**Table tennis ball launcher for home practice**

**Who and why**
- Families and school clubs whose players, from 8 years up, want to practise alone.
- We sell it under our own brand and have it made under contract. The maker supplies it tested and boxed.

**What it does**
- Sends standard 40 mm balls (2.7 g) one at a time, one every 3 to 5 s.
- Holds at least 10 balls. An add-on sold later must raise that number.
- Standing at the end of a full-size table (2.74 m long, net 152.5 mm high), it lands the ball on the far half.
- At least three settings, which together move the first bounce by 0.6 m or more.
- A stuck ball must not stop or damage it. A missed shot is acceptable.
- Balls stay free of grease.

**Size and handling**
- At most 300 mm long, 225 mm wide and 310 mm high.
- At most 1.8 kg with cells and a full load of balls.
- A child can shift it along the table without carrying its full weight.

**Power**
- Ordinary single-use cells, with at least 60 hours of play from one set.
- Also our stock adapter: 6 V, 1 A, 5.5 x 2.1 mm barrel plug.

**Life and safety**
- Indoor use; 100,000 shots.
- EN IEC 62115 (electric toys). Cells sit behind a cover that needs a tool.

**Volume and cost**
- 10,000 a year.
- Factory price of 16 US dollars or less with adapter, without cells. Tooling is written off over three years.

---

**What the shot asks for**

A flight of about 1.8 m at 30° needs √(1.8 × 9.81 / sin 60°) = 4.5 m/s. At 5.2 m/s a 2.7 g ball carries only 0.037 J. The work is tiny, but it has to arrive in one blow every few seconds, from a supply that lasts 60 hours.

**One stored blow instead of spinning wheels**

Two friction wheels could throw the ball, but they need two motors that run all the time and a third to feed. At 0.15 A each, a D cell of about 12 Ah lasts 27 hours. A spring that one small motor winds slowly draws 0.16 A in all, which gives 75 hours. It also needs no controller, and that serves the price. I choose a sprung striker.

**Where ten balls wait**

Ten balls in a straight tube are 400 mm long, too much for either the length or the height. A hopper fits but needs stirring. One spiral turn on a ball circle of 72 mm radius is 452 mm long and holds eleven. It is 204 mm across and falls 58 mm, a slope of 7°. The rail plugs on a keyed 40 mm spigot and carries the same spigot on top, so a second rail is the add-on. One more ball waits at the gate and one on the seat: thirteen in all.

**Height without changing the blow**

The striker and the ball's seat turn about the same pin. Tilting the seat from 23° to 39° therefore moves the ball round the striker's own arc, and the nose meets it squarely at every setting. A steeper ball is struck later, after 33° of the 35° stroke instead of 17°, so it takes more of the spring's energy and flies further. A dial with a spiral cam sets four positions, and a 5 mm sprung ball clicks into each. The exit slot is 45 mm wide for the 40 mm ball and 75 mm long.

**Spring, striker and cam**

The main spring has 0.9 mm wire and a rate of 0.7 N/mm. It works between 54.8 and 41.2 mm from a free length of 39 mm: ½ × 0.7 × (15.8² − 2.2²) = 86 mJ. I estimate 4.5 m/s on the lowest setting and 5.2 m/s on the highest. Cocked, it pulls 11 N on a 25 mm lever, or 0.28 N m. An 8.6 g steel weight makes the nylon striker's nose heavier than the ball. Bare nylon would strike a finger in the slot without any give, so a 2 mm face of soft rubber sheet is glued round the nose's front. The speed that it costs the ball is not in the estimates above.

A crank would need a latch to let go. A snail cam lifts the follower, holds it for 80° and drops away, so it is its own latch. The hold lasts 80 / 109 = 0.7 s, in which the ball must settle. A rubber sleeve on a 5 mm pin stops the striker about 3 mm before its follower could reach the cam's base.

**Motor and gears**

The cam needs about 0.12 N m, an estimate that includes friction. A 6 V motor at 5,800 rpm through 320:1 gives a shot every 3.3 s. Through 400:1 it would take 4.1 s, and more than 5 s below about 5 V, when the cells are only half used up. At 0.8 mN m and 65 % efficiency the motor delivers 0.8 × 320 × 0.65 = 0.17 N m. A worm drive at 35 % would give 0.09 N m, too little, so I use four spur stages of 4, 4, 5 and 4. The last carries the most and has module 0.6, the others 0.5. The gears are acetal and nylon, and the motor pinion is brass. A closed case keeps their grease off the balls.

Stalled, the motor could overload the teeth, so the cam is driven through a slip clutch. A 22 N spring presses eight ridges with 40° flanks into a grooved plate. At a mean radius of 8.5 mm and friction of 0.2 to 0.35 it starts to slip at 0.23 to 0.31 N m. At 0.3 N m the last teeth carry 0.3 / 0.0144 = 21 N, or about 17 MPa over their 6 mm face.

**Letting one ball through**

A second motor or a solenoid for the gate would cost more and need timing. The striker turns the gate instead, as it is drawn back. The gate is a 114° cradle round the waiting ball. It swings through 90°, and its upper lip holds back the next ball before the lower lip lets go.

A ball that rolls into a half-turned gate can wedge there, and a rigid link would then stall every cycle. The link is therefore a torsion spring wound up to 96 N mm. At 42 mm from the pivot it pushes with 2.3 N. Halfway through the gate's swing, where its lever is only 9 mm, that gives about 21 N mm, against about 9 N mm from the return spring. If the gate is blocked, the link gives way, the striker fires empty, and the gate falls back.

**Body and processes**

The mass limit leaves 1.8 − 0.56 − 0.035 = 1.2 kg for everything but cells and balls, which points to a plastic body. At 10,000 a year injection moulding pays for the shells, and one moulding can take in the bosses, ball guides and spring posts. The body is two ABS halves with 2.4 mm walls, parted on the midplane. They draw sideways, so the axes of striker, gate and wheels get their seats straight from the mould. The rail is one ABS piece with a parting face that winds with it; this costs more tooling but saves joining two halves on every unit.

Seat, gate and cams are acetal, because they slide. Plain pins are cut from steel bar, and grooved ones are headed with the grooves rolled. Springs are coiled, and contacts are stamped from 0.5 mm phosphor bronze. Motor, switch, socket, bronze bushes, clips and screws are bought.

**Cells, leads and fuses**

Four cells in series match the 6 V adapter. C cells of about 7 Ah would last 44 hours, so they must be D cells, low in the body. The socket's break contact disconnects them when the adapter is plugged in, so they cannot be charged. Each source has its own fuse: the cells' is a resettable strap on their plus contact, and the adapter's is soldered to the board. A source of reversed polarity should trip its fuse through a diode on the board, which is not in the model yet and has to be added before release. Cells, switch and motor each have two leads and a plug of a different width. No lead crosses a moving joint.

**Standing and shifting**

Two rubber feet hold the front, and two 38 mm wheels carry the rear. Lift the front and it rolls. The body's rear lower corner stays inside the wheels' radius, so it does not scrape.

**Building and opening it**

The left shell first gets its switch, dial and wheel from outside. Then it lies on its side and takes the inner parts from above: dial cam, battery tray, finished gear unit, cam with clutch spring, board, pivot and anchor pins, gate, seat with striker, rubber stop on its pin, and last the main spring. Funnels in the right shell find the pin ends, and seven screws close it. For service the rail lifts off by hand, and removing the screws then opens the mechanism.

**Check against the brief**

- Ball and rate: 40 mm balls, one every 3.3 s at 6 V. On the adapter that lies within 3 to 5 s, but a tenth more speed would reach the 3 s, so the motor's speed tolerance has to be settled with its maker. The motor slows as the cells run down, and below about 4.3 V a shot takes more than 5 s; some four fifths of the charge are gone by then. The 3 s on fresh cells are to be tested.
- Store: thirteen balls for the ten asked. Met. A second rail plugs on, but makes the height 280 + 58 = 338 mm; the buyer has to say whether the 310 mm also bind the add-on. Feeding under the longer queue is to be tested.
- Landing on the far half: missed on the lowest setting from the table's end. The net is 1.23 m from the ball, whose underside passes at about 149 mm even without air drag, under the 152.5 mm net. The player would have to move the launcher about 0.3 m forward for that setting. The dial cam must therefore start the seat steeper than 23°, at an angle worked out with air drag and with the speed that the rubber face leaves the ball; this takes some of the 0.9 m spread, of which 0.6 m must remain. The model that follows does not have this steeper start, and I do not release it for tooling without it. The other three are to be tested.
- Settings: four, met. The first bounce is estimated at 1.4 to 2.3 m, a spread of 0.9 m, which shrinks with the steeper start; that 0.6 m remains is to be tested.
- Size: 269 x 204 x 280 mm, within 300 x 225 x 310 mm. Met.
- Mass: 1,000 + 560 + 35 g = 1.6 kg, under 1.8 kg. Met by estimate.
- Stuck ball: the link or the clutch gives way. A few per cent of reloads may cost one empty shot; to be tested.
- Clean balls: closed gear case. Met as long as cam, clutch and pivots, which lie outside it, run dry; their wear is to be tested over the 100,000 shots.
- Shifting: rolls on its rear wheels, which keep part of the weight when the front is lifted. Met.
- Cells: 75 hours by estimate until they are flat, but fewer at one shot in 5 s or faster. A shot takes 5 s at about 1.1 + 4.9 × 3.3 / 5 = 4.3 V, as the winding takes 6 × 0.16 / 0.85 = 1.1 V of the 6 V. With some four fifths of the charge gone by then, that is 0.8 × 12 / 0.16 = 60 hours, with nothing to spare, so the 60 hours asked are not shown yet. The 0.16 A is an estimate: 320:1 asks 0.12 / 0.65 × (1 / 320 − 1 / 400) = 0.12 mN m more of the motor than 400:1, where it would draw 0.15 A. At 8 mN m per ampere (4.9 V at 5,800 rpm), over two thirds of each turn, that adds 0.01 A. The draw, the 3 s on fresh cells and the hold of 0.7 s, in which the ball must settle, have to be tested. Adapter: the socket takes its plug, and the motor draws 0.85 A of its 1 A at the start. Met.
- Life: the main spring sees about 325 MPa, low for spring wire. Its hooks, the rubber stops, the striker's rubber face with its glue and the motor's brushes are to be tested over 100,000 shots. If the face came off, bare nylon would strike the finger.
- Safety: a screw holds the battery door. Met. EN IEC 62115 is to be tested, above all a finger put into the slot, where the striker's 0.086 J can reach it. A flap over the slot is no answer: 45 x 75 mm of 1 mm ABS weighs 3.5 g, more than the ball that would have to push it open. The blow is that of 9 g dropped from 1 m, so the striker's nose has a soft rubber face, as a bat has; what a child's finger then feels and what speed the ball loses have to be tested.
- Price: not costed. Parts, assembly, testing, box, adapter, the maker's overheads and profit, and the tooling's share over 30,000 units must be added up against the 16 US dollars before release. One motor, no controller, moulded-in features and assembly mostly from one side serve it.
- Clutch: its slip torque varies by a third with friction. As the ridges climb out by 1 mm, the spring's force grows from 22 to 25 N, so the peak is 0.31 × 25 / 22 = 0.35 N m. Even that stays below the 0.5 N m that I allow the gears.

design.py (build123d, millimetres) builds the pieces and their assembly, and ends with product, the parts list, where each made piece names the folder of its shop programs. Its other words: bodies: what moves as one, the first standing still; joins: how the copies of a body hold; joints: a tree, each at 0 in the pose drawn; loose: taken away before the rest moves; stops: copies that meet at the end of a range; couples: gears, screws, belts and cables; followers: pushed along until they touch; springs: their two ends; cables: drawn only; order: each copy with the way it comes from, and how far; show: about six seconds of the product at work; beside: lies by the product; seat: steadied by a rider; yearly: how many are made in a year; spec: the ratings, loads, sizes and flows of such a product; turn: leaves its place by turning; drives: what moves each axis; tools: tool points with their payload. Part 1 of 3:

FILE: design.py
"""Table tennis ball launcher: a geared motor cocks a sprung striker, which knocks 40 mm balls out one at a time."""

import functools
import math

from build123d import *


# Shells and mechanism are drawn in side view: X to the rear, Y up, Z from the seam to the left side.
SIDE = Location(Plane.XZ)
END_VIEW = Plane((0, 0, 0), x_dir=(0, 0, 1), z_dir=(-1, 0, 0))  # a sketch in Z and Y
O = (0, 0)


def polar(radius, angle, centre=(0, 0)):
    return (centre[0] + radius * math.cos(math.radians(angle)), centre[1] + radius * math.sin(math.radians(angle)))


def turned(point, angle, centre=(0, 0)):
    """A point of a piece, once the piece is turned by angle and set on centre."""
    return polar(math.hypot(*point), bearing((0, 0), point) + angle, centre)


def bearing(start, end):
    return math.degrees(math.atan2(end[1] - start[1], end[0] - start[0]))


def slope(angle):
    return math.tan(math.radians(angle))


BALL_D = 40  # ITTF ball
WALL, SKIN_CORE = 2.4, 0.7  # the shells' wall, and how far under its outer face ribs and bosses end
DRAFT = 1.5  # outer faces
FINE_DRAFT = 0.6  # ribs, bosses and bores
PLAY, LEAD = 0.2, 0.3  # moulded running fits and lead-ins

# Body
LENGTH, BOTTOM, TOP = 235, 0.85, 168
HALF_PLINTH, HALF_BODY, HALF_DECK = 62.5, 53.5, 46.5
PLINTH_TOP, BEVEL, EDGE_R = 66, 9, 4
BOW_CENTRE, BOW_R = (103, 74), 94
DECK_STEP, REAR_TOP_R, REAR_FOOT_R = 140, 6, 16
PANEL_FRONT, PANEL_REAR, PANEL_TOP, PANEL_CORNER_R = 62.5, 210, 105.5, 12
SLOT_ANGLE, SLOT_LENGTH, SLOT_HALF, SLOT_R = 147.5, 75, 22.5, 10
RIM_WIDTH, RIM_HEIGHT = 3.2, 2
GUIDES, GUIDE_EDGE = [((19, 116), (56, 92)), ((36, 137), (92, 100))], 22.5
SEAT_GUIDES, SEAT_GUIDE_ENDS = (80, 100), (71, 116)  # upright ribs that keep a bouncing ball over the seat
DOME, DOME_R, BLEND_R = (95.5, 196.5), 26.5, 2
HOOD_HALF, HOOD_STEP, HOOD_EDGE, HOOD_SILL = 29, 187, 23.5, 169.3
LUG, LUG_D, LUG_HALF = (63.5, 184), 9, 10
DIAL, BARREL_R = (136, 163), 28.5
BARREL_RIGHT = 9
POST_X, POST_D, POST_TOP = 167, 43, 200
BADGE, BADGE_SIZE, BADGE_GABLE, BADGE_HEIGHT = (138.5, 42), (64, 31), (21, 8), 0.4
RECESS, RECESS_SIZE, RECESS_FLOOR = (38, 32.5), (36, 26), 57
AXLE, WHEEL_D, WHEEL_DISH_R, WHEEL_WIDTH, WHEEL_GAP = (219, 19), 38, 12, 8.5, 0.8

# Rail
RAIL_R, RAIL_WALL, RAIL_PITCH, RAIL_END = 102, 2, 58, 156
TRACK_R, TROUGH_R, TROUGH_DROP = 72, 23, 5
HUB_R, SPIGOT_D, SPIGOT_HEIGHT, SPIGOT_HOLE = 22.4, 40, 22, 11
KEY_WIDTH, KEY_HEIGHT, KEY_LENGTH = 3, 0.8, 18
RAIL_END_DRAFT = 3  # both ends lean, for the step in the mould's parting face
FLOOR_SLOTS, FLOOR_SLOT_WIDTH, FLOOR_SLOT_ARC = 9, 11, 18
BALL_STEP, FIRST_BALL, RAIL_BALLS = 33.8, 12, 11

# Dial
PLATE_D, PLATE_FACE, SETTINGS, SETTING_STEP = 58, 57, 4, 90
KNOB_D, KNOB_FLANGE, KNOB_CONE, KNOB_HEIGHT, KNOB_WALL = 32, 4, (27, 19), 16, 2
LEVER_LENGTH, LEVER_WIDTH, LEVER_LIFT = 35, 10, 4.5
POINTER_LENGTH, POINTER_WIDTH, POINTER_HEIGHT = 19, 7, 11
KNOB_FOOT = PLATE_FACE + PLAY
DIAL_STEM_D, DIAL_SLEEVE_D, DIAL_SLEEVE, STEM_END, STEM_FLAT = 10, 14, (50.3, 63), 44, 3
PLATE_SCREWS, PLATE_BOSS_END = [polar(17, a) for a in (170, 350)], 47.5
DIAL_DISC, DIAL_DISC_R, DIAL_CAM_FOOT = (35.3, 37.5), 20, 29.7
DIAL_CAM_R, DIAL_CAM_STEP, DIAL_CONTACT = 7.6, 3.15, 15  # first radius, gain a setting, where the seat bears
DETENT_R, DETENT_BALL, DETENT_BOSS_D, DETENT_BOSS_END, DIMPLE_D = 14, 5, 8.6, 38.2, 2.8  # the ball leaves a dimple at 34 degrees, with about 0.13 N m
DETENT_SPRING = dict(wire=0.6, outer=4.8, active_coils=7, free_length=12.2)  # 2.5 N/mm
DETENT = polar(DETENT_R, 90, DIAL)
DETENT_LEVEL = DIAL_DISC[1] + math.sqrt((DETENT_BALL / 2) ** 2 - (DIMPLE_D / 2) ** 2) + 0.01
DETENT_SEAT = DETENT_LEVEL + math.sqrt((DETENT_BALL / 2) ** 2 - (DETENT_SPRING["outer"] / 2 - DETENT_SPRING["wire"]) ** 2)
DETENT_FITTED = HALF_BODY - WALL - DETENT_SEAT

# Screws and pins
PILOT_D, CLEAR_D, BOSS_D, PILOT_DEPTH = 2.4, 3.2, 5.6, 22  # for ST2.9 tapping screws
SHELL_SCREWS, BOSS_TIP = [(13, 13), (14, 59), (180, 55), *[(LENGTH - 12, y) for y in (42.5, 112, 157)]], 22
WELL_D, WELL_BORE, WELL_FLOOR, LUG_FLOOR = 10, 6.8, 2, 3
LIP_INSET, LIP_HEIGHT = 1.25, 2
PIN_D, PIN_LENGTH, PIN_BOSS_D, PIN_BOSS_TIP = 4, 100, 8, 20
PIN_FIT, PIN_LAND, FUNNEL = 0.08, 14, 1.1  # straight seats in the left shell hold the pins upright, and funnels in the right one find them
ANCHOR_LENGTH, ANCHOR_GROOVE, PIN_CHAMFER, PEG_D = 86, (3.2, 1.2), 0.4, 3
AXLE_D, AXLE_ENDS, AXLE_BEARING, AXLE_CLIP, WHEEL_SPOKES = 4, (31.3, 60.3), 34, 33.1, 3
FOOT_X, FOOT_SIDE, FOOT_HEIGHT = 16, 48, 2

# Striker, drawn at rest about its pivot
PIVOT, DRAW = (148, 133), 35
STRIKE_R, NOSE_D, NOSE_HALF, NOSE_CHAMFER, WEIGHT_D = 70, 14, 7, 1, 10
FACE_THICK, FACE_ARC = 2, 50  # the nose's rubber face, and how far it reaches round to each side
NOSE_REST = 229 + math.degrees(FACE_THICK / STRIKE_R)  # the nose stands back by its face
ARM_ANGLE, ARM_ROOT_R, ARM_END_R, ARM_HALF = 249, 7.5, 4.5, 1.75
STRIKER_HUB, HUB_D, HUB_BORE = (-18, 29.5), 9, PIN_D + 0.15  # the striker's long bore is drilled straight
FOLLOWER_R, FOLLOWER_REST, FOLLOWER_TIP, FOLLOWER_END = 34, -26, 1, 9.2
HORN_R, HORN_ANGLE, HORN_END_R, HORN_EYE = 25, 50, 4, 3
FINGER_WEB, FINGER_WIDTH, FINGER_KNEE, FINGER = 3.8, 6, 26, (22, 23.5)  # it is wide where it is shallow, and the gate link lies on it
BUMPER_D, BUMPER_BORE, BUMPER_LENGTH, BUMPER_ALONG, BUMPER_PIN_D = 12, 4.7, 2 * PIN_BOSS_TIP - 2, 38, 5
ANVIL_LENGTH, ANVIL_THICK, ANVIL_PROUD, ANVIL_HALF = 11, 2.5, 0.5, 4.5  # where the striker meets the bumper
# 0.7 N/mm without initial tension, 11 N cocked: 0.085 J. Without the loss in the rubber face, the ball leaves at about 4.5 m/s on setting 1 and 5.2 on setting 4, and lands 1.4 to 2.3 m away.
MAIN_SPRING, ANCHOR = dict(wire=0.9, outer=8, active_coils=26, free_length=39), (204, 157)
FRONT_EDGE = ARM_ANGLE - math.degrees(math.acos((ARM_ROOT_R - ARM_END_R) / STRIKE_R))
BUMPER = turned((ARM_ROOT_R + ANVIL_PROUD + BUMPER_D / 2, BUMPER_ALONG), FRONT_EDGE, PIVOT)
HORN = polar(HORN_R, HORN_ANGLE + DRAW, PIVOT)
MAIN_HOOKS = [polar((HORN_EYE - MAIN_SPRING["wire"]) / 2, bearing(HORN, ANCHOR), HORN), polar((ANCHOR_GROOVE[0] + MAIN_SPRING["wire"]) / 2, bearing(HORN, ANCHOR), ANCHOR)]
MAIN_COCKED = math.dist(*MAIN_HOOKS)

# Seat, drawn about the same pivot with the shot along -X. It is a yoke, with a cheek on each side of the striker.
LAUNCH_LOW, LAUNCH_HIGH = 23, 39
SEAT_GAUGE, SEAT_HALF, SEAT_RAMP, SEAT_BACK, RIB_CHAMFER = 10.5, 13.5, 42, 19, 1.5
SEAT_CHEEKS, SEAT_HUB_ENDS, TAIL_R = (-21.2, 33), (-24, 35), 3  # outer faces
SEAT_INSIDE = (STRIKER_HUB[0] - PLAY, STRIKER_HUB[1] + PLAY)
SEAT_PARTING = SEAT_INSIDE[1] - 0.9
SEAT_BALL = (-(BALL_D + NOSE_D) / 2, -STRIKE_R)
SEAT_RAMP_Y = SEAT_BALL[1] - math.sqrt((BALL_D / 2) ** 2 - SEAT_GAUGE**2)
SEAT_FLOOR_Y, SEAT_FLOOR, SEAT_REAR = SEAT_BALL[1] - BALL_D / 2 - 1.8, 3.3, -2
SEAT_KNEE, SEAT_HEEL = (-17, SEAT_FLOOR_Y), (20, -78)  # behind the ball the floor rises, under the striker's nose
SEAT_PEG, SEAT_PULL = polar(28, 223), 249  # the spring's arm ends short of the gate's lever at every setting
RETURN_SPRING, RETURN_FITTED, RETURN_LEVELS = dict(wire=0.35, outer=5, active_coils=28, free_length=20), 43, (38.5, 35.5)  # 0.054 N/mm
SHOULDER_D, PEG_LENGTH = 4.8, 4  # a return spring lies askew, so that it pulls each hook against its peg's shoulder
BARB, BARB_GAP, BARB_PAD_R = (1, 3, 1.1), 0.7, 4.8  # on a lever's peg: from, to and half width, the room under it, the lever's end
HOOK_R = (PEG_D + RETURN_SPRING["wire"]) / 2
RETURN_SPAN = math.sqrt(RETURN_FITTED**2 - (RETURN_LEVELS[0] - RETURN_LEVELS[1]) ** 2) - 2 * HOOK_R
DIAL_CAM_CENTRE = polar(DIAL_CAM_STEP / math.sqrt(2), DIAL_CONTACT + 90)
SEAT_TAIL = polar(DIAL_CAM_R + TAIL_R, DIAL_CONTACT, turned(DIAL_CAM_CENTRE, 0, DIAL))
SEAT_HOOK = turned(SEAT_PEG, -LAUNCH_LOW, PIVOT)
SEAT_POST = polar(RETURN_SPAN, SEAT_PULL, SEAT_HOOK)

# Gate, drawn at rest about the middle of the waiting ball. Its upper lip is under the next ball before the lower lip lets go.
GATE, GATE_SWING, CRADLE, CRADLE_R, CRADLE_WALL, CRADLE_END = (97.3, 141), 90, (168, 282), 21, 1.6, -8
GATE_CHEEK, GATE_POST_D, GATE_POST_TIP = (27, 30), 6, 26.7
TRIP_R, TRIP_ANGLE, GATE_PEG, GATE_PULL = 15, 36, polar(11, 157), 195
FIN_R, FIN_THICK, FIN_END = 16, 2.2, 50  # the fin on which the gate meets its buffer
BUFFER_D, BUFFER_BORE, BUFFER_LENGTH, BUFFER_PEG_D = 12, 5.6, 8, 6
THROAT, THROAT_END = [(119.5, 190), (119.5, 128), (113.5, 109)], 8  # the wall behind the falling ball
GATE_HOOK = turned(GATE_PEG, -GATE_SWING, GATE)
GATE_POST = polar(RETURN_SPAN, GATE_PULL, GATE_HOOK)
GATE_BARB, SEAT_BARB = GATE_PULL + GATE_SWING / 2 - 180, SEAT_PULL + (LAUNCH_LOW + LAUNCH_HIGH) / 2 - 180
BUFFER_LEVEL = HALF_BODY - WALL - BUFFER_LENGTH
GATE_STOP = turned((FIN_R - 2.5, (BUFFER_D + FIN_THICK) / 2 - (BUFFER_LEVEL - GATE_CHEEK[0]) * slope(FINE_DRAFT)), CRADLE[1], GATE)
TRIP = polar(TRIP_R, TRIP_ANGLE - GATE_SWING, GATE)
FINGER_LENGTH, FINGER_REST = math.dist(PIVOT, TRIP), bearing(PIVOT, TRIP) - DRAW

# Gate link, drawn about the pivot with its long leg along X: a torsion spring on the striker's hub, whose two legs pinch a post on the finger.
# The long leg's upturned end trips the gate. If a ball blocks the gate, that leg gives way and the striker still fires.
LINK_WIRE, LINK_R, LINK_PITCH, LINK_BEND, LINK_PRELOAD = 1.1, 5.6, 1.15, 2.2, 55  # the preload in degrees
LINK_LAPS, LINK_ARM, LINK_TIP = 4, 28, 32
LINK_POST_D, LINK_POST_END, LINK_HOLE, LINK_FOOT = 4, 26, 1.3, 23  # the short leg's end stands in the post
LINK_LEG, LINK_POST = math.sqrt(FINGER_LENGTH**2 - LINK_R**2), (LINK_ARM, LINK_R + (LINK_WIRE + LINK_POST_D) / 2)
LINK_REST = FINGER_REST - bearing(O, (LINK_LEG, LINK_R))
LINK_EXIT = bearing(O, LINK_POST) - math.degrees(math.acos(LINK_R / math.hypot(*LINK_POST)))
LINK_COIL = 360 * LINK_LAPS + LINK_EXIT - 90
LINK_LOW = FINGER[1] + LINK_WIRE / 2
LINK_HIGH = LINK_LOW + LINK_PITCH * LINK_COIL / 360

# Drive, drawn about the cam's axis: 5800 rpm through 320:1 gives a shot every 3.3 s
MODULE, PINION_TEETH, FAST_TEETH, SLOW_TEETH, SHIFT, BACKLASH = 0.5, 12, 48, 60, 0.3, 0.1
LAST_MODULE = 0.6  # with it the last stage's 12 and 48 teeth fill the slow span
FAST_SPAN, SLOW_SPAN = MODULE * (PINION_TEETH + FAST_TEETH) / 2, MODULE * (PINION_TEETH + SLOW_TEETH) / 2
CAM_SPEED = 5800 * 6 * PINION_TEETH**4 / (FAST_TEETH**3 * SLOW_TEETH)  # degrees a second
CAM_AXIS, CAM_POSE, TRAIN = polar(35, -40, PIVOT), 135, -45
GEAR_PINS = [polar(span, TRAIN) for span in (2 * SLOW_SPAN + FAST_SPAN, 2 * SLOW_SPAN, SLOW_SPAN)]
MOTOR = polar(FAST_SPAN, -90, GEAR_PINS[0])
GEAR_LEVELS, GEAR_LENGTHS, GEAR_FACE = (22, 26, 30.5), (8, 8, 11), 3
OUTPUT_GEAR, OUTPUT_HUB_END = (35, 41), 41.8
PINION, PINION_BORE, KNURL_D = (21, 26), 2, 2.015  # pressed on the 2 mm motor shaft, whose knurl is drawn smooth
LID, CASE_FLOOR, CASE_WALL = (18, 20), (44, 46.2), 2
CASE_R, CASE_FAST_R, CASE_MOTOR_R = 19, 16, 15
GEAR_PIN_D, GEAR_PIN_LENGTH, GEAR_PIN_FOOT = 2, 26, 19.2
LID_SCREWS = [polar(20.5, 100), polar(20.5, 215), polar(16.5, 215, MOTOR), polar(17.5, 45, GEAR_PINS[0])]
CASE_EARS = [(polar(25, 65), 65), (polar(23.5, 45, GEAR_PINS[1]), 45), ((0, -40), 219)]  # place and outward direction
MOTOR_D, MOTOR_LENGTH, MOTOR_BOSS_D, MOTOR_SHAFT, MOTOR_HOLES, MOTOR_TAGS = 24.4, 30.8, 6.45, (2, 10.5), 8.5, 9  # 370 size
SHAFT_D, SHAFT_PLAY, SHAFT_ENDS, CLIP_LEVELS = 4, 0.05, (-12.5, 50.2), (-10.4, 48.1)
CROSS_PIN_D, CROSS_PIN_LENGTH, CROSS_PIN_LEVELS, CROSS_HOLE = 1.5, 12, (15.9, 36.6), 1.55  # they drive the clutch plate and the output gear
CLIP_GROOVE_D, CLIP_GROOVE = 3.2, 0.7  # DIN 6799 3.2
BUSH = (4, 8, 12, 2, 4)  # ISO 2795: bore, seat, flange, its thickness, length of the seat
CAM, CAM_RIM, CAM_BASE_R, CAM_RISE, CAM_DWELL = (5.5, 10.8), 2.2, 4.6, 240, 80
CAM_R = math.dist(CAM_AXIS, polar(FOLLOWER_R, FOLLOWER_REST + DRAW, PIVOT)) - FOLLOWER_TIP - 0.01

# Slip clutch: the cam is free on its shaft, and a spring presses its ridges into the grooves of a pinned plate. They jump at about 0.3 N m.
CLUTCH_R, CLUTCH_FACE, CLUTCH_GAP, CLUTCH_PLATE = 10.5, 12.6, 0.15, (15, 17.4)
RIDGES, RIDGE_R, RIDGE_HEIGHT, RIDGE_TOP, RIDGE_FLANK = 8, (7, 10), 1.15, 1, 40
CLUTCH_SPRING, WASHER = dict(wire=0.8, outer=6.2, active_coils=9, free_length=22), 0.8  # 2.9 N/mm, 22 N
CLUTCH_SEAT = CLIP_LEVELS[0] + CLIP_GROOVE - 0.05 + WASHER
CLUTCH_FITTED = CAM[0] - CLUTCH_SEAT

# Battery tray, drawn upright about its middle
CELL_D, CELL_LENGTH, CELL_PITCH, CELLS = 34.2, 61.5, 35, 4  # IEC R20 (D), largest size
TRAY_X, TRAY_FOOT, TRAY_ROOF, TRAY_WALL, TRAY_ROOM = 126.5, 4.3, 38.7, 2, (71.5, 35.2)
TRAY_FLANGE, TRAY_RIBS = (-88.5, 77, 41), (80, 125, 170)
HATCH, DOOR_SCREW, DOOR_CUP, TONGUES, TONGUE_WIDTH = (-86.5, 73, 36.4), -79.5, (4.8, 6.6), (-22, 22), 12
DOOR_RIB, DOOR_RIB_HALF, DOOR_RIB_HEIGHT = (32.6, 34.4), 66, 8  # two ribs beside the cells' ends carry their weight
CELL_ROW = [(k - (CELLS - 1) / 2) * CELL_PITCH for k in range(CELLS)]
CELL_LEVEL = TRAY_FOOT + CELL_D / 2
CONTACT_T, CONTACT_WIDTH, CONTACT_R, CONTACT_LEVEL, CONTACT_SCREW = 0.5, 9, 1.5, 43.7, 24.5
CONTACT_FOLD, CONTACT_KICK, CONTACT_FREE, CONTACT_TIP, CONTACT_FOOT = 95, 35, 5, 4.5, 12
CONTACT_TAG, CONTACT_HOLE = 9, 2.4
CONTACT_SCREWS = [(x, side * CONTACT_SCREW) for side in (-1, 1) for x in CELL_ROW]
CONTACT_TOP = CONTACT_LEVEL + CONTACT_T
COVER, COVER_TOP, COVER_WALL, COVER_NOTCH = (-64.5, 60, 36.4), 48, 1.5, (4.5, 9.5, 2.4)
COVER_SCREWS = [(way * CELL_PITCH, 0) for way in (-1, 1)]
FUSE_SIZE = (5, 21, 1.1)  # a strap on the plus contact's tag
FUSE = (CELL_ROW[0] - CONTACT_TAG + FUSE_SIZE[0] / 2, -CONTACT_SCREW)

# A contact's foot lies on Z = 0 with its screw hole at Y = 0; its leaf hangs down at +Y.
CONTACT_MID, FOLD_SIN, FOLD_COS = CONTACT_R + CONTACT_T / 2, *polar(1, CONTACT_FOLD)[::-1]
CONTACT_LEAF = (CONTACT_LEVEL - CELL_LEVEL - CONTACT_R + 2 * CONTACT_MID * FOLD_COS) / FOLD_SIN
CONTACT_REACH = CELL_LENGTH / 2 - CONTACT_SCREW + CONTACT_T / 2 + CONTACT_MID * (1 - 2 * FOLD_SIN) - CONTACT_LEAF * FOLD_COS
CONTACT_BAR = (CONTACT_REACH - CONTACT_FOOT, CONTACT_REACH - 3)

# Switch, socket and adapter
SWITCH_HOLE, SWITCH_BEZEL, ROCKER, ROCKER_TILT = (28.6, 14), (31.5, 17), (23, 11.5), 8
SWITCH_TAGS, SWITCH_DEPTH, HARNESS_LEVEL = (-1, 7), 19, 14
SOCKET_LEVEL, SOCKET_SIZE, SOCKET_AXIS = 134.5, (14.2, 9, 11), 6.5  # DC-005
ADAPTER, ADAPTER_AT, ADAPTER_TURN = (34, 22, 56), (-54, 53), -22

# Power board, drawn from the socket's mouth; its parts face the right side, and its +Y points down
BOARD, BOARD_T, BOARD_HOLES, BOARD_REST = (-32, -3.2, 15.5), 1.6, [(-8, y) for y in (-11.5, 11.5)], [(-23, y) for y in (-9, 9)]  # a rib takes the push on the headers
SOCKET_LEGS, LEG_SLOT = [((-13.7, 0), 90), ((-7.7, 0), 90), ((-10.7, 4.7), 0)], (3, 1)  # pin, sleeve and break contact: place and turn of their slots
BOARD_LEVEL = SOCKET_SIZE[2] / 2 + BOARD_T
BOARD_FUSE, BOARD_FUSE_HEIGHT = (-21.8, -1.6, -17.2, 1.6), 1  # size 1812
HEADER_X, HEADERS = -28, {"cells": (3, 10), "switch": (4, 0), "motor": (2, -9)}  # ways and Y: each lead has a plug of its own width
HEADER_PITCH, HEADER_DEPTH, HEADER_HEIGHT, MATED_HEIGHT = 2, (-1.7, 2.8), 6, 8  # JST PH


# Sketches and features that many pieces share


def outline(*corners):
    """A polygon; a corner given as (x, y, r) is rounded."""
    with BuildSketch() as shape:
        Polygon(*[c[:2] for c in corners], align=None)
        for c in corners:
            if len(c) > 2:
                fillet(shape.vertices().sort_by_distance((c[0], c[1], 0))[0], c[2])
    return shape.sketch if shape.sketch.face().normal_at().Z > 0 else Sketch([-shape.sketch.face()])


def oblong(x0, y0, x1, y1, r=0):
    (x0, x1), (y0, y1) = sorted((x0, x1)), sorted((y0, y1))
    return outline(*[(x, y, r) if r else (x, y) for x, y in ((x0, y0), (x1, y0), (x1, y1), (x0, y1))])


def disc(at, r):
    with BuildSketch() as shape:
        with Locations(at):
            Circle(r)
    return shape.sketch


def belt(*wheels):
    """The taut outline round circles (centre, r), listed anticlockwise."""
    pairs = list(zip(wheels, wheels[1:] + wheels[:1]))
    normals = [bearing(a, b) - math.degrees(math.acos((ra - rb) / math.dist(a, b))) for (a, ra), (b, rb) in pairs]
    with BuildSketch() as shape:
        with BuildLine():
            for ((a, ra), (b, rb)), out, before in zip(pairs, normals, normals[-1:] + normals):
                CenterArc(a, ra, before, (out - before) % 360)
                Line(polar(ra, out, a), polar(rb, out, b))
        make_face()
    return shape.sketch


def sector(r0, r1, start, end):
    with BuildSketch() as shape:
        with BuildLine():
            CenterArc((0, 0), r1, start, end - start)
            CenterArc((0, 0), r0, start, end - start)
            Line(polar(r0, start), polar(r1, start))
            Line(polar(r0, end), polar(r1, end))
        make_face()
    return shape.sketch


def drawn(sketch, start, end, draft=FINE_DRAFT):
    """The sketch drawn along Z from start to end, narrowing by the draft."""
    with BuildPart() as prism:
        extrude(sketch, amount=abs(end - start), dir=(0, 0, 1), taper=draft)
    return Pos(0, 0, start) * (prism.part if end > start else prism.part.mirror(Plane.XY))


def taper(at, d, wide, narrow, draft=FINE_DRAFT):
    """A round pin along Z that has the diameter d at its narrow end."""
    plane = Plane((*at, narrow), z_dir=(0, 0, wide - narrow))
    length = abs(wide - narrow)
    return Solid.make_cone(d / 2, d / 2 + length * slope(draft), length, plane) if draft else Solid.make_cylinder(d / 2, length, plane)


def pad(sketch, start, end, draft=FINE_DRAFT):
    add(drawn(sketch, start, end, draft))


def pocket(sketch, mouth, floor, draft=FINE_DRAFT):
    add(drawn(sketch, mouth, floor, draft), mode=Mode.SUBTRACT)


def boss(places, d, root, tip, draft=FINE_DRAFT):
    add([taper(at, d, root, tip, draft) for at in places])


def bore(places, d, mouth, floor, lead=0.0, draft=0):
    """Holes along Z, with a lead-in chamfer at the mouth."""
    add([taper(at, d, mouth, floor, draft) for at in places], mode=Mode.SUBTRACT)
    if lead:
        add([taper(at, d, mouth, mouth + math.copysign(lead, floor - mouth), 45) for at in places], mode=Mode.SUBTRACT)


def pilot(places, mouth, floor, d=PILOT_D):
    """Cored holes for tapping screws; d is the size at the mouth."""
    bore(places, d - 2 * abs(floor - mouth) * slope(FINE_DRAFT), mouth, floor, draft=FINE_DRAFT)
    bore(places, d, mouth, mouth + math.copysign(LEAD, floor - mouth), draft=45)


def pin_seat(at, mouth, floor, d=PIN_D + 0.15, lead=LEAD):
    """A cored hole that fits its pin at the floor and leads it in at the mouth."""
    bore([at], d, mouth, floor, draft=FINE_DRAFT)
    bore([at], d + 2 * abs(floor - mouth) * slope(FINE_DRAFT) - 0.02, mouth, mouth + math.copysign(lead, floor - mouth), draft=45)


def shell_seat(at, d, mouth, length, left):
    """The seat of a pin that spans both shells."""
    floor = length / 2 + 0.4
    if left:
        pin_seat(at, mouth, floor - PIN_LAND, d + PIN_FIT)
        bore([at], d + PIN_FIT, floor - PIN_LAND, floor)
    else:
        pin_seat(at, mouth, floor, d + 0.15, FUNNEL)


def spring_peg(at, root, hook):
    """A post with a shoulder just short of the spring's hook, and a thinner peg beyond it."""
    way = math.copysign(1, hook - root)
    shoulder = hook - 0.3 * way
    return [taper(at, SHOULDER_D - 0.05, root, shoulder), taper(at, PEG_D - 0.08, shoulder, shoulder + PEG_LENGTH * way)]


def barb_window(at, away):
    """The steel that forms the underside of a barb comes up through the lever."""
    start, end, half = BARB
    return Location((*at, 0), away) * drawn(oblong(start - 0.15, -half - 0.35, end + 0.35, half + 0.35), GATE_CHEEK[0] - 1, RETURN_LEVELS[0] + BARB_GAP)


def barbed_peg(at, root, away):
    """A lever's peg. Its barb keeps the spring on while the lever is put in."""
    _, end, half = BARB
    under = RETURN_LEVELS[0] + BARB_GAP
    add(spring_peg(at, root, RETURN_LEVELS[0]))
    add(barb_window(at, away), mode=Mode.SUBTRACT)
    pad(Location((*at, 0), away) * oblong(0, -half, end, half, 0.5), under, under + 1.8, 0)


def lathe(*profile, plane=Plane.XZ, axis=Axis.Z):
    """A solid of revolution from the corners (radius, height) of its section."""
    with BuildPart() as body:
        revolve(plane * outline(*profile), axis)
    return body.part


def across(sketch, plane, half):
    """The sketch laid on a plane and drawn out to both sides."""
    with BuildPart() as prism:
        extrude(plane * sketch, amount=half, both=True)
    return prism.part


# The skin of the body. With an inset it is the room inside the wall.


def side_outline(inset):
    front, top, rear, low = BOW_CENTRE[0] - BOW_R + inset, TOP - inset, LENGTH - inset, BOTTOM + inset
    return outline((front, low), (rear, low, REAR_FOOT_R - inset), (rear, top, REAR_TOP_R - inset), (front, top, BOW_R - inset))


def rounded_slab(inset, half):
    with BuildPart() as slab:
        extrude(side_outline(inset), amount=half - inset, taper=DRAFT)
        fillet(slab.edges().group_by(Axis.Z)[-1], EDGE_R - inset)
    return slab.part


def plinth(inset):
    """The plinth and the raised side panel, both with a 45 degree bevel."""
    shoulder, half, low = inset * slope(22.5), HALF_PLINTH - inset, BOTTOM + inset
    knee, run = PLINTH_TOP - shoulder, BEVEL + 3
    bow_r = PANEL_TOP - PLINTH_TOP - shoulder + run
    front, rear, top = PANEL_FRONT + shoulder - run, PANEL_REAR - shoulder + run, knee + bow_r + shoulder
    with BuildPart() as part:
        pad(outline((inset, -10), (BOW_CENTRE[0], -10), (BOW_CENTRE[0], knee + run), (inset + run, knee + run), (inset, knee)), 0, half, DRAFT)
        add(across(outline((half, knee), (half + 1, knee), (half + 1, 90), (half - run, 90), (half - run, knee + run)), END_VIEW, LENGTH), mode=Mode.SUBTRACT)
        corner = [e for e in part.edges() if e.center().X < run and e.center().Z > half - run and 0 < e.center().Y < knee + run - 1 and abs(e.tangent_at().Y) > 0.3]
        fillet(corner, EDGE_R - inset)
        pad(outline((front, -30), (rear, -30), (rear, top, PANEL_CORNER_R + run), (front, top, bow_r)), half - run, half, 45)
        add(taper(AXLE, WHEEL_D + 3 + 2 * inset, HALF_PLINTH + 1, half - run - 1, DRAFT), mode=Mode.SUBTRACT)
        split(bisect_by=Plane((0, low, 0), z_dir=(0, 1, -slope(DRAFT))))
    return part.part


def arch(inset):
    r = DOME_R - inset
    with BuildSketch() as shape:
        with Locations((DOME[0], DOME[1] - 25)):
            SlotCenterToCenter(50, 2 * r, rotation=90)
    return shape.sketch


def upright(x, *profile):
    """Half a solid of revolution about an upright axis in the seam."""
    with BuildPart() as half:
        revolve(outline(*[(x - c[0], *c[1:]) for c in profile]), Axis((x, 0, 0), (0, 1, 0)), 180)
    return half.part


def on_deck(edge):
    return TOP - 10 < edge.center().Y < TOP + 0.1 and edge.bounding_box().max.Z < HOOD_HALF + 1


def on_barrel(edge):
    return all(abs(math.dist((p.X, p.Y), DIAL) + p.Z * slope(DRAFT) - BARREL_R) < 0.05 for p in edge.positions((0, 0.5, 1)))


@functools.cache
def half_skin(inset, left):
    """One half of the body, drawn towards +Z."""
    step, deck, r = DECK_STEP - inset * slope(22.5), HALF_DECK - inset, DOME_R - inset
    spigot_r, spigot_top = SPIGOT_D / 2 - inset, POST_TOP + SPIGOT_HEIGHT - inset
    with BuildPart() as skin:
        add(rounded_slab(inset, HALF_BODY))
        rebate = outline((HALF_BODY - inset + 1, step - 1), (70, step - 1), (70, 190), (deck - 10, 190), (deck - 10, step + HALF_BODY - deck - inset + 10))
        add(Pos(DIAL[0] + 60, 0, 0) * across(rebate, END_VIEW, 60), mode=Mode.SUBTRACT)
        add(rounded_slab(inset, HALF_DECK))
        add(upright(POST_X, (0, 150), (POST_D / 2 - inset, 150), (POST_D / 2 - inset, POST_TOP - inset), (spigot_r, POST_TOP - inset), (spigot_r - 0.3, spigot_top, 1), (0, spigot_top + 0.4)))
        if left:
            add(upright(DOME[0], (0, 150), (r, 150), (r, DOME[1] + r, r - 0.01), (0, DOME[1] + r)))
            pad(disc(DIAL, BARREL_R - inset), 0, HALF_BODY - inset, DRAFT)
        else:
            pad(arch(inset), 0, HOOD_HALF - inset, DRAFT)
        if not inset:
            fillet([e for e in skin.edges() if 1 < e.center().Z < HALF_BODY - 0.1 and (on_deck(e) or on_barrel(e))], BLEND_R)
        add(plinth(inset))
        if not left:
            pad(disc(DIAL, BARREL_R - inset), 0, BARREL_RIGHT - inset, DRAFT)
    return skin.part


# Rail: one left-handed turn. Its origin is the middle of the hub's foot, and both ends lie towards +X.


def rail_section():
    inner, outer, lean, reach = TROUGH_R, TROUGH_R + RAIL_WALL, 0.2, RAIL_PITCH + 4
    hub_end = HUB_R - reach * slope(FINE_DRAFT)
    with BuildSketch() as section:
        with BuildLine():
            Polyline((TRACK_R + inner, -TROUGH_DROP), (TRACK_R + inner + lean, 0), (RAIL_R, 0), (RAIL_R, -RAIL_WALL), (TRACK_R + outer + lean, -RAIL_WALL), (TRACK_R + outer, -TROUGH_DROP))
            CenterArc((TRACK_R, -TROUGH_DROP), outer, 180, 180)
            Polyline((TRACK_R - outer, -TROUGH_DROP), (TRACK_R - outer - lean, -RAIL_WALL), (HUB_R, -RAIL_WALL), (hub_end, -reach), (19, -reach), (19, reach),
                     (hub_end, reach), (HUB_R, 0), (TRACK_R - inner - lean, 0), (TRACK_R - inner, -TROUGH_DROP))
            CenterArc((TRACK_R, -TROUGH_DROP), inner, 180, 180)
        make_face()
    return section.sketch


def half_turns(section):
    """The section swept up the rail's helix, as the lower and the upper half turn."""
    with BuildPart() as half:
        sweep(Plane.XZ * section, Edge.make_helix(RAIL_PITCH, RAIL_PITCH / 2, TRACK_R, lefthand=True), is_frenet=True)
    return [half.part, Location((0, 0, RAIL_PITCH / 2), 180) * half.part]


def key_rib(spread, foot, top):
    """The rib that clocks one tier on the next; it faces the left side."""
    half, out = KEY_WIDTH / 2 + spread, SPIGOT_D / 2 + KEY_HEIGHT + spread
    return Rot(0, 0, -90 - RAIL_END) * drawn(oblong(SPIGOT_D / 2 - 1.5, -half, out, half), foot, top)


def end_relief(z):
    """The wedge by which an end of the rail leans back, from the lower end's lip to the height z."""
    wedge = outline(O, (z * slope(RAIL_END_DRAFT), z), (0, z))
    return Pos(80, 0, 0) * across(wedge, Plane.YZ, 60)


@functools.cache
def make_rail():
    spigot_r, top = SPIGOT_D / 2, RAIL_PITCH + SPIGOT_HEIGHT
    socket_r, socket_top = spigot_r + PLAY, SPIGOT_HEIGHT + 1
    with BuildPart() as rail:
        for half in half_turns(rail_section()):
            add(half - taper(O, 2 * HUB_R + 0.6, 0, -80, 0) - taper(O, 2 * HUB_R + 0.6, RAIL_PITCH - 0.1, 140, 0))
        add(end_relief(2 * RAIL_PITCH) - drawn(disc(O, HUB_R - 0.02), 0, RAIL_PITCH), mode=Mode.SUBTRACT)
        add(end_relief(-RAIL_PITCH), mode=Mode.SUBTRACT)
        add(lathe((0, 0), (21, 0), (21, RAIL_PITCH - 0.1), (spigot_r, RAIL_PITCH - 0.1), (spigot_r - 0.3, top, 1), (0, top)))
        add(lathe((0, 0), (socket_r + 0.5, 0), (socket_r, 0.5), (socket_r - 0.3, socket_top), (19.4, RAIL_PITCH - 5), (18, RAIL_PITCH - 2), (17.7, top - RAIL_WALL),
                  (SPIGOT_HOLE / 2, top - RAIL_WALL), (SPIGOT_HOLE / 2, top), (0, top)), mode=Mode.SUBTRACT)
        add(key_rib(0, RAIL_PITCH - 1, RAIL_PITCH + KEY_LENGTH))
        add(key_rib(PLAY, 0, KEY_LENGTH + 1), mode=Mode.SUBTRACT)
        with BuildSketch(Plane.XY.offset(-40)):
            for k in range(FLOOR_SLOTS):
                SlotArc(Edge.make_circle(TRACK_R, start_angle=-FLOOR_SLOT_ARC / 2, end_angle=FLOOR_SLOT_ARC / 2).rotate(Axis.Z, (k + 0.5) * 360 / FLOOR_SLOTS), FLOOR_SLOT_WIDTH)
        extrude(amount=80, mode=Mode.SUBTRACT)
    return rail.part


# Dial and wheels


def flatted(d, flat):
    """A round section with one flat, which faces +X."""
    with BuildSketch() as shape:
        Circle(d / 2)
        with Locations((flat, 0)):
            Rectangle(d, d, align=(Align.MIN, Align.CENTER), mode=Mode.SUBTRACT)
    return shape.sketch


@functools.cache
def make_dial_plate():
    r = PLATE_D / 2
    with BuildPart() as plate:
        add(lathe((0, HALF_BODY), (r, HALF_BODY), (r - 0.1, PLATE_FACE, 0.8), (0, PLATE_FACE)))
        boss([O], DIAL_SLEEVE_D, PLATE_FACE, DIAL_SLEEVE[1])
        boss([O], DIAL_SLEEVE_D, HALF_BODY, DIAL_SLEEVE[0])
        boss(PLATE_SCREWS, 6, HALF_BODY, PLATE_BOSS_END)
        pilot(PLATE_SCREWS, PLATE_BOSS_END, PLATE_FACE - 1.5)
        pin_seat(O, DIAL_SLEEVE[1], DIAL_SLEEVE[0], DIAL_STEM_D + 0.05)
        with BuildSketch(Plane.XY.offset(PLATE_FACE)):
            with PolarLocations(r - 5, SETTINGS):
                Rectangle(6, 1)
        extrude(amount=-0.4, mode=Mode.SUBTRACT)
    return plate.part


def knob_body(inset):
    """The knob with its flange on Z = 0 and its pointer up."""
    flange_r, foot_r, top_r, top = KNOB_D / 2 - inset, KNOB_CONE[0] / 2 - inset, KNOB_CONE[1] / 2 - inset, KNOB_HEIGHT - inset
    half = LEVER_WIDTH / 2 - inset
    with BuildPart() as knob:
        add(lathe((0, 0), (flange_r, 0), (flange_r - 0.2, KNOB_FLANGE - inset, 1.5), (foot_r, KNOB_FLANGE - inset), (top_r, top, 1), (0, top)))
        lever = drawn(oblong(-half, inset - LEVER_LENGTH, half, 0, 1.8 if inset else 3), 0, top, 3)
        add(lever.fillet(0.8 if inset else 1.8, lever.edges().group_by(Axis.Z)[-1]))
        tip, side, root = POINTER_LENGTH - inset, POINTER_WIDTH / 2 - inset, top_r - 3
        ridge = Plane((0, top_r - 1, top - 0.6), z_dir=(0, top - 0.6 + inset - POINTER_HEIGHT, tip - top_r + 1))
        pointer = drawn(outline((-side, root), (side, root), (side, tip, side - 0.6), (-side, tip, side - 0.6)), 0, top + 5, 1).split(ridge, Keep.BOTTOM)
        if not inset:
            pointer = pointer.fillet(1.5, pointer.faces().sort_by(Axis.Z)[-1].edges().sort_by(Axis.Y)[1:])
        add(pointer.split(Plane.XY.offset(top - 0.3), Keep.BOTTOM))
    return knob.part


def lever_relief():
    """Beyond the flange the lever stands clear of the plate."""
    return drawn(oblong(-LEVER_WIDTH, -3 * LEVER_LENGTH, LEVER_WIDTH, -KNOB_D / 2 - 0.2), 0, LEVER_LIFT, 3)


@functools.cache
def make_knob():
    stem_end, roof = STEM_END - KNOB_FOOT, KNOB_HEIGHT - KNOB_WALL
    with BuildPart() as knob:
        add(knob_body(0))
        add(knob_body(KNOB_WALL), mode=Mode.SUBTRACT)
        add(lever_relief(), mode=Mode.SUBTRACT)
        boss([O], DIAL_STEM_D - 0.3, roof, stem_end)
        add(Pos(STEM_FLAT, -5, stem_end) * Rot(0, FINE_DRAFT, 0) * Pos(0, 0, -1) * Solid.make_box(4, 10, DIAL_SLEEVE[0] - STEM_END + 1.1), mode=Mode.SUBTRACT)
        pilot([O], stem_end, roof - 2.5)
    return knob.part


@functools.cache
def make_wheel():
    """Its inner face is Z = 0; the dished face shows."""
    r, dish_r, web = WHEEL_D / 2, WHEEL_DISH_R, 4.4
    with BuildPart() as wheel:
        add(lathe((0, 0), (r, 0), (r - 0.15, WHEEL_WIDTH, 3), (dish_r, WHEEL_WIDTH, 1.2), (dish_r - 0.4, web - 2), (4.2, web - 2), (4, WHEEL_WIDTH - 1, 1), (0, WHEEL_WIDTH - 1)))
        add(lathe((dish_r + 1.9, 0), (r - 2, 0), (r - 2.2, WHEEL_WIDTH - 2.2, 1), (dish_r + 2.1, WHEEL_WIDTH - 2.2, 1)), mode=Mode.SUBTRACT)
        for k in range(WHEEL_SPOKES):
            pad(Rot(0, 0, 90 + k * 360 / WHEEL_SPOKES) * oblong(3, -0.9, dish_r + 0.5, 0.9), web - 2, WHEEL_WIDTH - 2.5)
        boss([O], 8, 0, PLAY - WHEEL_GAP)
        bore([O], AXLE_D - 0.1, PLAY - WHEEL_GAP, WHEEL_WIDTH - 2.2, 0.4)
    return wheel.part


@functools.cache
def make_ball():
    with BuildPart() as ball:
        Sphere(BALL_D / 2)
    return ball.part


def slot_prism(spread, r0, r1):
    """The exit slot, grown by spread, from radius r0 to r1 along its middle line."""
    end, half = SLOT_LENGTH / 2 + spread, SLOT_HALF + spread
    side = end - half * slope(2 * DRAFT)
    window = outline((-end, 0), (-end, -LIP_HEIGHT - 1), (end, -LIP_HEIGHT - 1), (end, 0), (side, half, SLOT_R + spread), (-side, half, SLOT_R + spread))
    plane = Plane((*polar((r0 + r1) / 2, SLOT_ANGLE, BOW_CENTRE), 0), x_dir=(*polar(1, SLOT_ANGLE + 90), 0), z_dir=(*polar(1, SLOT_ANGLE), 0))
    return across(window, plane, (r1 - r0) / 2)


def slot_rim():
    with BuildPart() as rim:
        add(slot_prism(RIM_WIDTH, 70, 104))
        add(drawn(disc(BOW_CENTRE, BOW_R + RIM_HEIGHT), 0, 40, DRAFT), mode=Mode.INTERSECT)
        crest = max(rim.faces().filter_by(GeomType.CONE), key=lambda f: f.area)
        fillet([e for e in crest.edges() if e.center().Z > 1], 1.5)
        pocket(disc(BOW_CENTRE, BOW_R - 1), -1, 40, DRAFT)
    return rim.part


# Shells


def rib(start, end, thick=1.8):
    return belt((start, thick / 2), (end, thick / 2))


def seam_outline(inset):
    low, knee = BOTTOM + inset, PLINTH_TOP - inset * slope(22.5)
    return side_outline(inset) + outline((inset, low), (BOW_CENTRE[0], low), (BOW_CENTRE[0], knee + BEVEL + 1), (inset + BEVEL + 1, knee + BEVEL + 1), (inset, knee))


def seam_band(inset, start, end):
    """The inner part of the wall along the seam, from inset inwards. It stops short of dome and post."""
    return drawn(seam_outline(inset), start, end, 0) - drawn(oblong(DOME[0] - DOME_R - 3, 140, POST_X + POST_D / 2 + 2, 180), start - 1, end + 1, 0)


def seam_openings():
    """Exit slot, battery hatch and socket: each shell has half of them."""
    hatch = oblong(TRAY_X + HATCH[0], -5, TRAY_X + HATCH[1], 6)
    socket = oblong(LENGTH - 6, SOCKET_LEVEL - SOCKET_SIZE[1] / 2 - 0.3, LENGTH + 4, SOCKET_LEVEL + SOCKET_SIZE[1] / 2 + 0.3)
    return [slot_prism(0, 60, 104), drawn(hatch, -3, HATCH[2]), drawn(socket, -3, SOCKET_SIZE[2] / 2 + PLAY)]


def hood_mouth():
    """Where the rail runs into the right side of the dome."""
    front, rear = DOME[0] - DOME_R - 4, DOME[0] + DOME_R + 2
    window = outline((front, HOOD_STEP), (front + 12, HOOD_STEP), (front + 21, HOOD_SILL, 8), (rear, HOOD_SILL), (rear, 230), (front, 230))
    plan = outline((front - 1, HOOD_EDGE), (DOME[0] + 4, HOOD_EDGE), (rear - 5, BARREL_RIGHT + 1), (rear + 1, BARREL_RIGHT + 1), (rear + 1, 40), (front - 1, 40))
    return drawn(window, HOOD_HALF + 1, 0) & across(plan, Plane.XZ, 240)


def shared_ribs(left):
    """Ball guides, and the ribs that trap the battery tray."""
    wall, tray_side, ledge = HALF_PLINTH, TRAY_ROOM[1] + TRAY_WALL + 0.3, TRAY_FOOT + TRAY_WALL + 0.1
    low, high = SEAT_GUIDE_ENDS
    upright_guides = [((x, low), (x, top)) for x, top in zip(SEAT_GUIDES, (high, high if left else TOP - 1))]
    ribs = [drawn(rib(a, b, 2), wall, GUIDE_EDGE) for a, b in GUIDES + upright_guides]
    for x in TRAY_RIBS:
        ribs.append(drawn(oblong(x - 0.9, 0, x + 0.9, 21), wall, tray_side) - drawn(oblong(x - 2, -1, x + 2, ledge), tray_side - 1, TRAY_FLANGE[2] + 0.4))
    for x in (TRAY_X + TRAY_FLANGE[0] - 1, TRAY_X + TRAY_FLANGE[1] + 1):
        ribs.append(drawn(oblong(x - 1, 0, x + 1, 9), wall, 32))
    return ribs


def inside(features, left):
    """Features that stand on the side wall, trimmed so that they don't show through it."""
    return [f & half_skin(SKIN_CORE, left) for f in features]


def shell_wall(left):
    with BuildPart() as shell:
        add(half_skin(0, left))
        add(slot_rim())
        pad(belt((LUG, LUG_D / 2 + 0.1), ((DOME[0] - DOME_R + 3, LUG[1]), 3)), 0, LUG_HALF)
        add(half_skin(WALL, left), mode=Mode.SUBTRACT)
        add(inside(shared_ribs(left) + [taper(AXLE, PIN_BOSS_D, HALF_BODY, AXLE_BEARING)], left))
        add(inside([taper(BUMPER, BUMPER_PIN_D + 4, HALF_PLINTH, PIN_BOSS_TIP), taper(ANCHOR, PIN_BOSS_D, HALF_DECK, PIN_BOSS_TIP)], left))
        shell_seat(BUMPER, BUMPER_PIN_D, PIN_BOSS_TIP, PIN_LENGTH, left)
        add(taper(BUMPER, BUMPER_PIN_D - 1, PIN_LENGTH / 2, HALF_PLINTH) & half_skin(WALL, left), mode=Mode.SUBTRACT)
        shell_seat(ANCHOR, PIN_D, PIN_BOSS_TIP, ANCHOR_LENGTH, left)
        pivot_tip = abs(SEAT_HUB_ENDS[left]) + 0.3
        add(inside([taper(PIVOT, PIN_BOSS_D, HALF_BODY, pivot_tip)], left))
        shell_seat(PIVOT, PIN_D, pivot_tip, PIN_LENGTH, left)
        pin_seat(AXLE, AXLE_BEARING, HALF_BODY, AXLE_D + 0.25)
    return shell.part


def left_hollows():
    """What is sunk into the left side from outside: the switch recess and the seats of the dial plate."""
    (x, y), (w, h) = RECESS, RECESS_SIZE
    recess = drawn(oblong(x - w / 2, y - h / 2, x + w / 2, y + h / 2, 3), HALF_PLINTH, RECESS_FLOOR, 3)
    return [recess, *[taper(turned(at, 0, DIAL), 6.3, HALF_BODY, PLATE_BOSS_END) for at in PLATE_SCREWS]]


def right_hollows():
    """The screw wells, and the mouth of the dome."""
    wells = [taper(at, WELL_BORE, HALF_PLINTH, WELL_FLOOR - BOSS_TIP) for at in SHELL_SCREWS]
    return [*wells, taper(LUG, 6, LUG_HALF, LUG_FLOOR), hood_mouth()]


def badge():
    (x, foot), (length, height), (ridge, rise) = BADGE, BADGE_SIZE, BADGE_GABLE
    rear = [(length / 2, 0), (length / 2, height), (ridge / 2, height + rise)]
    return outline(*[(x + u, foot + v, 2) for u, v in rear], *[(x - u, foot + v, 2) for u, v in rear[::-1]])


def on_board(at):
    """A point of the power board in the side view."""
    return (LENGTH + at[0], SOCKET_LEVEL - at[1])

@functools.cache
def make_left_shell():
    wall, (x, y), (w, h) = HALF_BODY - WALL, RECESS, RECESS_SIZE
    cups = [turned(at, 0, DIAL) for at in PLATE_SCREWS]
    screws = SHELL_SCREWS + [turned(at, 0, CAM_AXIS) for at, _ in CASE_EARS]
    with BuildPart() as shell:
        add(shell_wall(True))
        add(seam_band(LIP_INSET, -LIP_HEIGHT, 0) - drawn(seam_outline(WALL), -LIP_HEIGHT - 1, 1, 0))
        add(seam_openings(), mode=Mode.SUBTRACT)
        pad(oblong(POST_X - KEY_WIDTH / 2, POST_TOP - 0.5, POST_X + KEY_WIDTH / 2, POST_TOP + KEY_LENGTH), SPIGOT_D / 2 - 1.2, SPIGOT_D / 2 + KEY_HEIGHT - 0.2)
        pad(badge(), HALF_PLINTH, HALF_PLINTH + BADGE_HEIGHT, 10)
        # Switch and dial
        pad(oblong(x - w / 2 - 2, y - h / 2 - 2, x + w / 2 + 2, y + h / 2 + 2, 5), HALF_PLINTH - 1, RECESS_FLOOR - 2, 3)
        boss(cups, 9.6, wall, PLATE_BOSS_END - 2)
        add(left_hollows(), mode=Mode.SUBTRACT)
        pocket(oblong(x - SWITCH_HOLE[0] / 2, y - SWITCH_HOLE[1] / 2, x + SWITCH_HOLE[0] / 2, y + SWITCH_HOLE[1] / 2), RECESS_FLOOR, RECESS_FLOOR - 2, 0)
        bore(cups, CLEAR_D, PLATE_BOSS_END - 2, PLATE_BOSS_END)
        bore([DIAL], DIAL_SLEEVE_D + PLAY, wall, HALF_BODY)
        boss([DETENT], DETENT_BOSS_D, wall, DETENT_BOSS_END)
        bore([DETENT], DETENT_BALL, DETENT_BOSS_END, wall, draft=FINE_DRAFT)
        # Posts of gate, buffer and springs
        boss([GATE], GATE_POST_D, wall, GATE_POST_TIP)
        pilot([GATE], GATE_POST_TIP, wall)
        add(lathe((0, BUFFER_LEVEL), (BUFFER_PEG_D / 2 - 0.5, BUFFER_LEVEL), (BUFFER_PEG_D / 2 - 0.08, BUFFER_LEVEL + 0.8), (BUFFER_PEG_D / 2, wall, 0.4), (BUFFER_PEG_D / 2 + 1, wall),
                  (BUFFER_PEG_D / 2 + 1, wall + 1), (0, wall + 1)).moved(Location(GATE_STOP)))
        pilot([GATE_STOP], BUFFER_LEVEL, wall)
        for at in (GATE_POST, SEAT_POST):
            add(inside(spring_peg(at, HALF_PLINTH, RETURN_LEVELS[1]), True))
        # Screw bosses, and notches in which the battery tray traps the switch's lead
        add(inside([taper(at, BOSS_D, HALF_PLINTH, BOSS_TIP) for at in screws], True))
        pilot(screws, BOSS_TIP, BOSS_TIP + PILOT_DEPTH)
        posts, rest = [on_board(at) for at in BOARD_HOLES], rib(*[on_board(at) for at in BOARD_REST], WALL)
        add(inside([drawn(rest, HALF_PLINTH, BOARD_LEVEL), *[taper(at, BOSS_D, HALF_PLINTH, BOARD_LEVEL) for at in posts]], True))
        pilot(posts, BOARD_LEVEL, BOARD_LEVEL + PILOT_DEPTH)
        pilot([LUG], 0, LUG_HALF)
        for rib_x in TRAY_RIBS:
            pocket(oblong(rib_x - 2, HARNESS_LEVEL - 0.9, rib_x + 2, HARNESS_LEVEL + 0.9), 37, 42.5)
    return shell.part


def throat_wall():
    (x0, top), (x1, knee), (x2, low) = THROAT
    wall = drawn(outline((x0 - 0.6, top), (x1 - 0.6, knee, 12), (x2 - 0.6, low), (x2 + 1.9, low - 0.8), (x1 + 2, knee - 0.4, 14), (x0 + 2, top)), HALF_BODY, -THROAT_END)
    return [wall & half_skin(SKIN_CORE, False), wall & drawn(oblong(100, 100, 130, DIAL[1] + 17), 0, -THROAT_END)]


@functools.cache
def make_right_shell():
    """Drawn like the left one, then mirrored."""
    with BuildPart() as shell:
        add(shell_wall(False))
        add(seam_band(LIP_INSET - 0.1, 0, LIP_HEIGHT + PLAY), mode=Mode.SUBTRACT)
        add(seam_openings(), mode=Mode.SUBTRACT)
        add(throat_wall())
        wells = [taper(at, WELL_D, HALF_PLINTH, -BOSS_TIP) for at in SHELL_SCREWS]
        add(inside(wells, False) + [taper(at, WELL_D, 0, -BOSS_TIP) for at in SHELL_SCREWS])
        add(right_hollows(), mode=Mode.SUBTRACT)
        bore(SHELL_SCREWS, CLEAR_D, -BOSS_TIP, WELL_FLOOR - BOSS_TIP)
        bore([LUG], CLEAR_D, 0, LUG_FLOOR)
        mirror(about=Plane.XY, mode=Mode.REPLACE)
    return shell.part


# Striker, gate, seat and dial cam


def spiral(centre, r, angle, steps, via=None):
    """A cam of tangent arcs. Each step is a sweep and what the radius gains after it; one edge drops back to the start."""
    start = polar(r, angle, centre)
    with BuildSketch() as shape:
        with BuildLine():
            for arc, gain in steps:
                CenterArc(centre, r, angle, arc)
                angle += arc
                end, centre, r = polar(r, angle, centre), polar(-gain, angle, centre), r + gain
            ThreePointArc(end, via, start) if via else Line(end, start)
        make_face()
    return shape.sketch


def finger_relief(half):
    """The room under the striker's finger, through which the ball falls."""
    wedge = outline((ARM_ROOT_R + 2, -ARM_HALF - 1), (FINGER_LENGTH + 4, -ARM_HALF - 1), (FINGER_LENGTH + 4, FINGER[0]), (FINGER_KNEE, FINGER[0]))
    return Rot(0, 0, FINGER_REST) * across(wedge, Plane.XZ, half)


@functools.cache
def make_striker():
    nose, elbow, horn = polar(STRIKE_R, NOSE_REST), polar(STRIKE_R, ARM_ANGLE), polar(HORN_R, HORN_ANGLE)
    tip, heel, post = polar(FOLLOWER_R, FOLLOWER_REST), turned((FOLLOWER_R - 2, 4), FOLLOWER_REST), turned(LINK_POST, LINK_REST)
    anvil = Rot(0, 0, FRONT_EDGE) * oblong(ARM_ROOT_R - ANVIL_THICK, BUMPER_ALONG - ANVIL_LENGTH / 2, ARM_ROOT_R + ANVIL_PROUD, BUMPER_ALONG + ANVIL_LENGTH / 2, 1)
    flank = [(0, FINGER_WEB / 2), (FINGER_KNEE - 5, FINGER_WEB / 2), (FINGER_KNEE + 0.5, FINGER_WIDTH / 2), (FINGER_LENGTH + FINGER_WIDTH / 2, FINGER_WIDTH / 2, 2.5)]
    finger = Rot(0, 0, FINGER_REST) * outline(*[(x, -y, *r) for x, y, *r in flank], *flank[::-1])
    with BuildPart() as striker:
        pad(belt((O, ARM_ROOT_R), (elbow, ARM_END_R)), -ARM_HALF, ARM_HALF)
        pad(sector(STRIKE_R - 4, STRIKE_R + 4, NOSE_REST, ARM_ANGLE), -ARM_HALF, ARM_HALF)
        pad(belt((O, 6.5), (turned((FOLLOWER_R - 1.5, 2.5), FOLLOWER_REST), 5)), -ARM_HALF, ARM_HALF)
        pad(belt((O, 6.5), (horn, HORN_END_R)), -ARM_HALF, ARM_HALF)
        for end in STRIKER_HUB:
            pad(disc(O, HUB_D / 2 + 0.3), -ARM_HALF, end)
        for way in (-1, 1):
            shoulder = way * (NOSE_HALF - NOSE_CHAMFER)
            boss([nose], NOSE_D - 0.15, -ARM_HALF, shoulder)
            boss([nose], NOSE_D - 0.15 - 2 * NOSE_CHAMFER, shoulder, way * NOSE_HALF, 45)
            pad(anvil, -ARM_HALF, way * ANVIL_HALF)
        pad(belt((tip, FOLLOWER_TIP + 0.09), (heel, 2)), ARM_HALF, FOLLOWER_END)
        add(drawn(finger, -ARM_HALF, FINGER[1]) - finger_relief(5))
        pad(belt(*[(at, LINK_POST_D / 2 + 0.5) for at in (post, polar(math.hypot(*post), FINGER_REST))]), *FINGER)
        boss([post], LINK_POST_D - 0.04, FINGER[1], LINK_POST_END)
        bore([post], LINK_HOLE, LINK_POST_END, LINK_FOOT, 0.2, FINE_DRAFT)
        for end in STRIKER_HUB:
            bore([O], HUB_BORE, end, sum(STRIKER_HUB) / 2, 0.5)
        bore([nose], WEIGHT_D - 0.1, NOSE_HALF, -NOSE_HALF, 0.4)
        bore([horn], HORN_EYE, ARM_HALF, -ARM_HALF)
    return striker.part


def make_striker_face():
    """A strip of rubber round the front of the nose, drawn about the nose with the shot along +X."""
    half = NOSE_HALF - NOSE_CHAMFER
    with BuildPart() as face:
        pad(sector(NOSE_D / 2, NOSE_D / 2 + FACE_THICK, -FACE_ARC, FACE_ARC), -half, half, 0)
    return face.part


@functools.cache
def make_gate():
    hub_end, edge = HALF_BODY - WALL - 0.3, -LINK_WIRE / 2
    with BuildSketch() as cradle:
        SlotArc(Edge.make_circle(CRADLE_R, start_angle=CRADLE[0], end_angle=CRADLE[1]), CRADLE_WALL)
    with BuildPart() as gate:
        pad(sector(3, CRADLE_R + CRADLE_WALL / 2 + 0.3, CRADLE[0] - 3, CRADLE[1] + 3), *GATE_CHEEK, 0)
        pad(Rot(0, 0, TRIP_ANGLE) * outline((-2, edge), (-2, edge - 8), (TRIP_R + 3, edge - 3.5, 1.5), (TRIP_R + 3, edge, 1)), *GATE_CHEEK, 0)
        pad(belt((O, 4.5), (GATE_PEG, BARB_PAD_R)), *GATE_CHEEK, 0)
        pad(disc(O, 5.3), GATE_CHEEK[0], hub_end)
        pad(cradle.sketch, GATE_CHEEK[0], CRADLE_END)
        pad(rib(O, polar(FIN_R, CRADLE[1]), FIN_THICK), GATE_CHEEK[0], FIN_END)
        barbed_peg(GATE_PEG, GATE_CHEEK[1], GATE_BARB)
        bore([O], GATE_POST_D + PLAY, hub_end, GATE_CHEEK[0], 0.4, FINE_DRAFT)
    return gate.part
